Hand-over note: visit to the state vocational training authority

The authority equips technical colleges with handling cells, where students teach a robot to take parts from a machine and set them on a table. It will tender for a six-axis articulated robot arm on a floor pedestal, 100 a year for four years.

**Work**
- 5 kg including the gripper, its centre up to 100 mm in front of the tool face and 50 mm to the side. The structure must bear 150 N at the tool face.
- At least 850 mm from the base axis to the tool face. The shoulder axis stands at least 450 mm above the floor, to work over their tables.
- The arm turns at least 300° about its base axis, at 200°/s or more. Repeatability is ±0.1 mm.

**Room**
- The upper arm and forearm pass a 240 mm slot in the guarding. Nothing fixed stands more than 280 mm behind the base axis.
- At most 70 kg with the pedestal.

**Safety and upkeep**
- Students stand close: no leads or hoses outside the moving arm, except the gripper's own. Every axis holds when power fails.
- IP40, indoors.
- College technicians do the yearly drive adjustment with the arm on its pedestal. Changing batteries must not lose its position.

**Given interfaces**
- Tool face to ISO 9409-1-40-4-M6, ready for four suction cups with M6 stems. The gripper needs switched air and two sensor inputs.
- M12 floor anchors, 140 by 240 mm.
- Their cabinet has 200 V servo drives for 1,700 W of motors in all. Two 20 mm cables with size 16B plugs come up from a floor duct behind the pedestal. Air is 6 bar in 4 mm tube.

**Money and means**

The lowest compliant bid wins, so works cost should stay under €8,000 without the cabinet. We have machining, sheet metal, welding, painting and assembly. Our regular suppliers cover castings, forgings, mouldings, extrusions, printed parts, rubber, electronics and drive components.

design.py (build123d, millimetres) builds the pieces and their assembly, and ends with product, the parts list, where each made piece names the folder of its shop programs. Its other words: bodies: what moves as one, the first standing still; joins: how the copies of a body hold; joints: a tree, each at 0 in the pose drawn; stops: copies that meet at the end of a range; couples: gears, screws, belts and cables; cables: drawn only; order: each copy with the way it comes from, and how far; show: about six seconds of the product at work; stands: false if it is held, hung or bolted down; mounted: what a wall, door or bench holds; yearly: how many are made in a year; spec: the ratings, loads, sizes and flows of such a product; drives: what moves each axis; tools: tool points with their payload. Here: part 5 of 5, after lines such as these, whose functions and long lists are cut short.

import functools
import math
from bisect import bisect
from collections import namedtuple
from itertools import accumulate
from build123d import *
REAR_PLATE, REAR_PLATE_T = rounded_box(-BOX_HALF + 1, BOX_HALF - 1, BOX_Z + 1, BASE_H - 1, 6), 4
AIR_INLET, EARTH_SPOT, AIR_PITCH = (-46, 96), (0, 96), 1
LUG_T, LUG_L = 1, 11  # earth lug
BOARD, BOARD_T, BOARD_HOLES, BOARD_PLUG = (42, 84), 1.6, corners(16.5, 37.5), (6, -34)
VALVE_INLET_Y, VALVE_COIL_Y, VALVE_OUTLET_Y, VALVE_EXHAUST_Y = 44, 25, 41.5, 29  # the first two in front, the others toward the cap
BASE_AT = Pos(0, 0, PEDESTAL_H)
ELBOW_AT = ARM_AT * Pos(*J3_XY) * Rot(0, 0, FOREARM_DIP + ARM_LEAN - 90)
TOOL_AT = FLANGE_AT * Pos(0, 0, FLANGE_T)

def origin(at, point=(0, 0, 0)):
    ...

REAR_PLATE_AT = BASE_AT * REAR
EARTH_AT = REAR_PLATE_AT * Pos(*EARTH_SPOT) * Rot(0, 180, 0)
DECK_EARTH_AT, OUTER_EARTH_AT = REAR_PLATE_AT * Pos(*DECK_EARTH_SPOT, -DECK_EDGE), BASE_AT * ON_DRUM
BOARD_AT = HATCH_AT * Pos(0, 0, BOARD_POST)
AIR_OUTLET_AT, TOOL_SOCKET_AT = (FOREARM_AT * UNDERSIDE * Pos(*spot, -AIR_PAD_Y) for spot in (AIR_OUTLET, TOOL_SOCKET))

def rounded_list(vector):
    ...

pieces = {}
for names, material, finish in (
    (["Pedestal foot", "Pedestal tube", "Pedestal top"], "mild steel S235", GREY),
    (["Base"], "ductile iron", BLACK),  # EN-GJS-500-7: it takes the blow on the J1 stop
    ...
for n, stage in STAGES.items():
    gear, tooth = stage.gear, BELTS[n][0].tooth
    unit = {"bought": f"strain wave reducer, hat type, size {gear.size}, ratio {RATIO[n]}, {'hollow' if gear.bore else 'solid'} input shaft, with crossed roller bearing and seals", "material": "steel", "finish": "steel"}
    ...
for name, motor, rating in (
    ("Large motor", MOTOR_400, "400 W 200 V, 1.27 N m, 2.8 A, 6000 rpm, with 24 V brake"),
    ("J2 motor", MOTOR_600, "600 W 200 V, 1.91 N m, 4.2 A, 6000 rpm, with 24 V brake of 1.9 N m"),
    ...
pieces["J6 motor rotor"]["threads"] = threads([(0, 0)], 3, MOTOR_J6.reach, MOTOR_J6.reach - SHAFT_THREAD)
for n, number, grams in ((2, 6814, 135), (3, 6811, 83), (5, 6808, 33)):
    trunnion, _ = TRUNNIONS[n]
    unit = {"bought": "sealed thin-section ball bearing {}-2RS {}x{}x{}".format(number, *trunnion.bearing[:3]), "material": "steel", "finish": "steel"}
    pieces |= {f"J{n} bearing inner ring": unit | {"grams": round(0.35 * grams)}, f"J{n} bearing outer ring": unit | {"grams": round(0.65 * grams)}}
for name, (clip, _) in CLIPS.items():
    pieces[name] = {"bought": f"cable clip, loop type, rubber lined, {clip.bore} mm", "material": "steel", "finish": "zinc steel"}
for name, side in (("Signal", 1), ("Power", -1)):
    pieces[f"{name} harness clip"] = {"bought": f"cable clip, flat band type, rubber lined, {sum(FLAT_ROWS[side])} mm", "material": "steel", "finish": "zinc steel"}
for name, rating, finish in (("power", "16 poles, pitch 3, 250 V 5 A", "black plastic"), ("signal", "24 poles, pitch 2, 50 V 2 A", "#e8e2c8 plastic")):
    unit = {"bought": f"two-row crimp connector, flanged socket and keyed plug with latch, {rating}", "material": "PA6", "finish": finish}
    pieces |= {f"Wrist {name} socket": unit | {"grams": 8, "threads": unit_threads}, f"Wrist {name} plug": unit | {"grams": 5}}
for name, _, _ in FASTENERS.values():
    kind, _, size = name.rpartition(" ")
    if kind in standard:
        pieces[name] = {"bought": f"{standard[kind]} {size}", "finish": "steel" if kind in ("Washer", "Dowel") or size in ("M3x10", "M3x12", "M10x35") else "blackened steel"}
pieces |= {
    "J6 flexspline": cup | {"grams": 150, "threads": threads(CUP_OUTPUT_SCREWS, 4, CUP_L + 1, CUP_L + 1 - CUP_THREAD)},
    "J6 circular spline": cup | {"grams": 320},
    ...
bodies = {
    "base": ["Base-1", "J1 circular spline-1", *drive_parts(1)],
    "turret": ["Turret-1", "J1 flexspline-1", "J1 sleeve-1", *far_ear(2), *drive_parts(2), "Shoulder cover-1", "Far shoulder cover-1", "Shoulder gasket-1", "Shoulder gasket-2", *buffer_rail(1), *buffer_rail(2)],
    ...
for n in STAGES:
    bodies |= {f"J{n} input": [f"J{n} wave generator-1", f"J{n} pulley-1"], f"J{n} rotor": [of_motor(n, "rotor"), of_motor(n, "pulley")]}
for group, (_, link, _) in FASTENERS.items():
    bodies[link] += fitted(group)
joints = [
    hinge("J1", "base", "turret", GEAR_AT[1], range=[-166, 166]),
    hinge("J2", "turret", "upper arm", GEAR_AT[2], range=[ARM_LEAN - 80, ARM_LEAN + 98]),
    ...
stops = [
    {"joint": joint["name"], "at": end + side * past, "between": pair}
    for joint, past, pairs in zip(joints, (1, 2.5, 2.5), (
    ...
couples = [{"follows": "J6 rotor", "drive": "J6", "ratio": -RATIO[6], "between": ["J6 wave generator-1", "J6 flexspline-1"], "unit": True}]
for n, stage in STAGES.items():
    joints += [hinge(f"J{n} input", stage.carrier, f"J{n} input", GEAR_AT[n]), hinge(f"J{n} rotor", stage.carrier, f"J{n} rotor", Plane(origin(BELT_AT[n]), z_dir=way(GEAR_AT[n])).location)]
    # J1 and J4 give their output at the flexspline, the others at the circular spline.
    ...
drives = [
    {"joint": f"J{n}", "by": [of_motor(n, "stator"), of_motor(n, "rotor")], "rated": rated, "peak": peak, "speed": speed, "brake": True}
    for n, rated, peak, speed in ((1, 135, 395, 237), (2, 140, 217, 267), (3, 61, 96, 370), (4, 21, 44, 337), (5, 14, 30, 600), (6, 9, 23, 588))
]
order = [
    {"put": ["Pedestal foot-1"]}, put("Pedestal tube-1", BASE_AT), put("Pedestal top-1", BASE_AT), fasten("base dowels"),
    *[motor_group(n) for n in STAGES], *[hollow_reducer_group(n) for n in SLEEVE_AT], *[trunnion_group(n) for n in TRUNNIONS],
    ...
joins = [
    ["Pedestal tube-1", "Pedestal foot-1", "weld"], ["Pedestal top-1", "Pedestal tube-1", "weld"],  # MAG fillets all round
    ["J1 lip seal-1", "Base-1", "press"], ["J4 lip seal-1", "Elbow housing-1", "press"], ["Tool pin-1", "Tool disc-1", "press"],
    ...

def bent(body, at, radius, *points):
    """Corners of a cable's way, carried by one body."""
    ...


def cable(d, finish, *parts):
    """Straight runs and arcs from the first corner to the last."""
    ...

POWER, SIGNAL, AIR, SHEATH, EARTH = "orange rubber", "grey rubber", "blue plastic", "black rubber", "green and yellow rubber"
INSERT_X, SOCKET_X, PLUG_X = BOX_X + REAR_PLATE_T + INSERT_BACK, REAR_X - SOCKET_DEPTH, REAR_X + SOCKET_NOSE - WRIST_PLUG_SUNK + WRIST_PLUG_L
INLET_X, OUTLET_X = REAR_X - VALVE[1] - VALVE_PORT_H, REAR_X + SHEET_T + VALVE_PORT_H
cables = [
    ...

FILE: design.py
    # The valve's two wires; the battery's two wires, with slack to draw the hatch out; the two earth wires.
    *[cable(1.5, finish, bent("elbow", ELBOW_AT, 5, (SOCKET_X, 41 + z, -19), (30, 41 + z, -19), (30, VALVE_COIL_Y, z), (INLET_X, VALVE_COIL_Y, z))) for finish, z in (("red rubber", -1), (SHEATH, 1))],
    *[cable(1.5, finish, bent("base", BOARD_AT * Pos(*BOARD_PLUG), 6, (x, 0, BOARD_T + 7), (x, 0, BOARD_T + 25)), bent("base", BASE_AT, 8, (100 - x, 37, 84 - x), (136, 46, 76 - x), (INSERT_X, 28, 72 - x))) for finish, x in (("red rubber", -1.2), (SHEATH, 1.2))],
    cable(2.5, EARTH, bent("base", EARTH_AT, 8, (0, LUG_L, LUG_T + 1.8), (0, 26, LUG_T + 1.8)), bent("base", BASE_AT, 0, (INSERT_X, 0, 122))),
    cable(2.5, EARTH, bent("base", DECK_EARTH_AT, 8, (0, LUG_L, LUG_T + 1.8), (0, 22, LUG_T + 1.8)), bent("base", BASE_AT, 8, (144, -9, 100), (144, -7, 122), (INSERT_X, -7, 122))),
]

# The rated payload at 3 g, and each drive's peak torque.
PAYLOAD = 5
loads = [{"on": "Tool flange-1", "newtons": 30 * PAYLOAD, "way": [0, 0, -1], "at": rounded_list(origin(TOOL_AT))}, *[{"joint": drive["joint"], "newton_metres": drive["peak"]} for drive in drives]]
flows = [{"of": "air", "bar": 6, "in": rounded_list(origin(REAR_PLATE_AT, (*AIR_INLET, REAR_PLATE_T + 5))), "out": rounded_list(origin(AIR_OUTLET_AT, (0, 0, 5))), "bore": 2.5}]

product = {
    "name": "Six-axis articulated robot arm on a pedestal",
    "yearly": 100,
    "pieces": pieces,
    "bodies": bodies,
    "joins": joins,
    "joints": joints,
    "stops": stops,
    "couples": couples,
    "drives": drives,
    "tools": [{"on": "Tool flange-1", "at": rounded_list(origin(TOOL_AT)), "payload_kg": PAYLOAD}],
    "cables": cables,
    "order": order,
    "stands": False,
    "mounted": ["Pedestal foot-1"],
    "show": [
        {"move": {"J2": 70, "J3": -85, "J5": -5}, "seconds": 1.2},
        {"move": {"J4": 90, "J5": 60, "J6": 90}, "seconds": 0.8},
        {"move": {"J2": 25, "J3": -45}, "seconds": 0.8},
        {"move": {"J1": 100, "J4": 0, "J5": 40, "J6": -180}, "seconds": 1.1},
        {"move": {"J2": 85, "J3": -60, "J5": 20, "J6": 200}, "seconds": 1.0},
        {"move": {"J1": 0, "J2": 0, "J3": 0, "J5": 0, "J6": 0}, "seconds": 1.4},
    ],
    "spec": {"grams": 60000, "volts": 200, "watts": 1700, "ip": 40, "mates": [["Tool flange-1", "PCD 40"]], "loads": loads, "flows": flows},
}
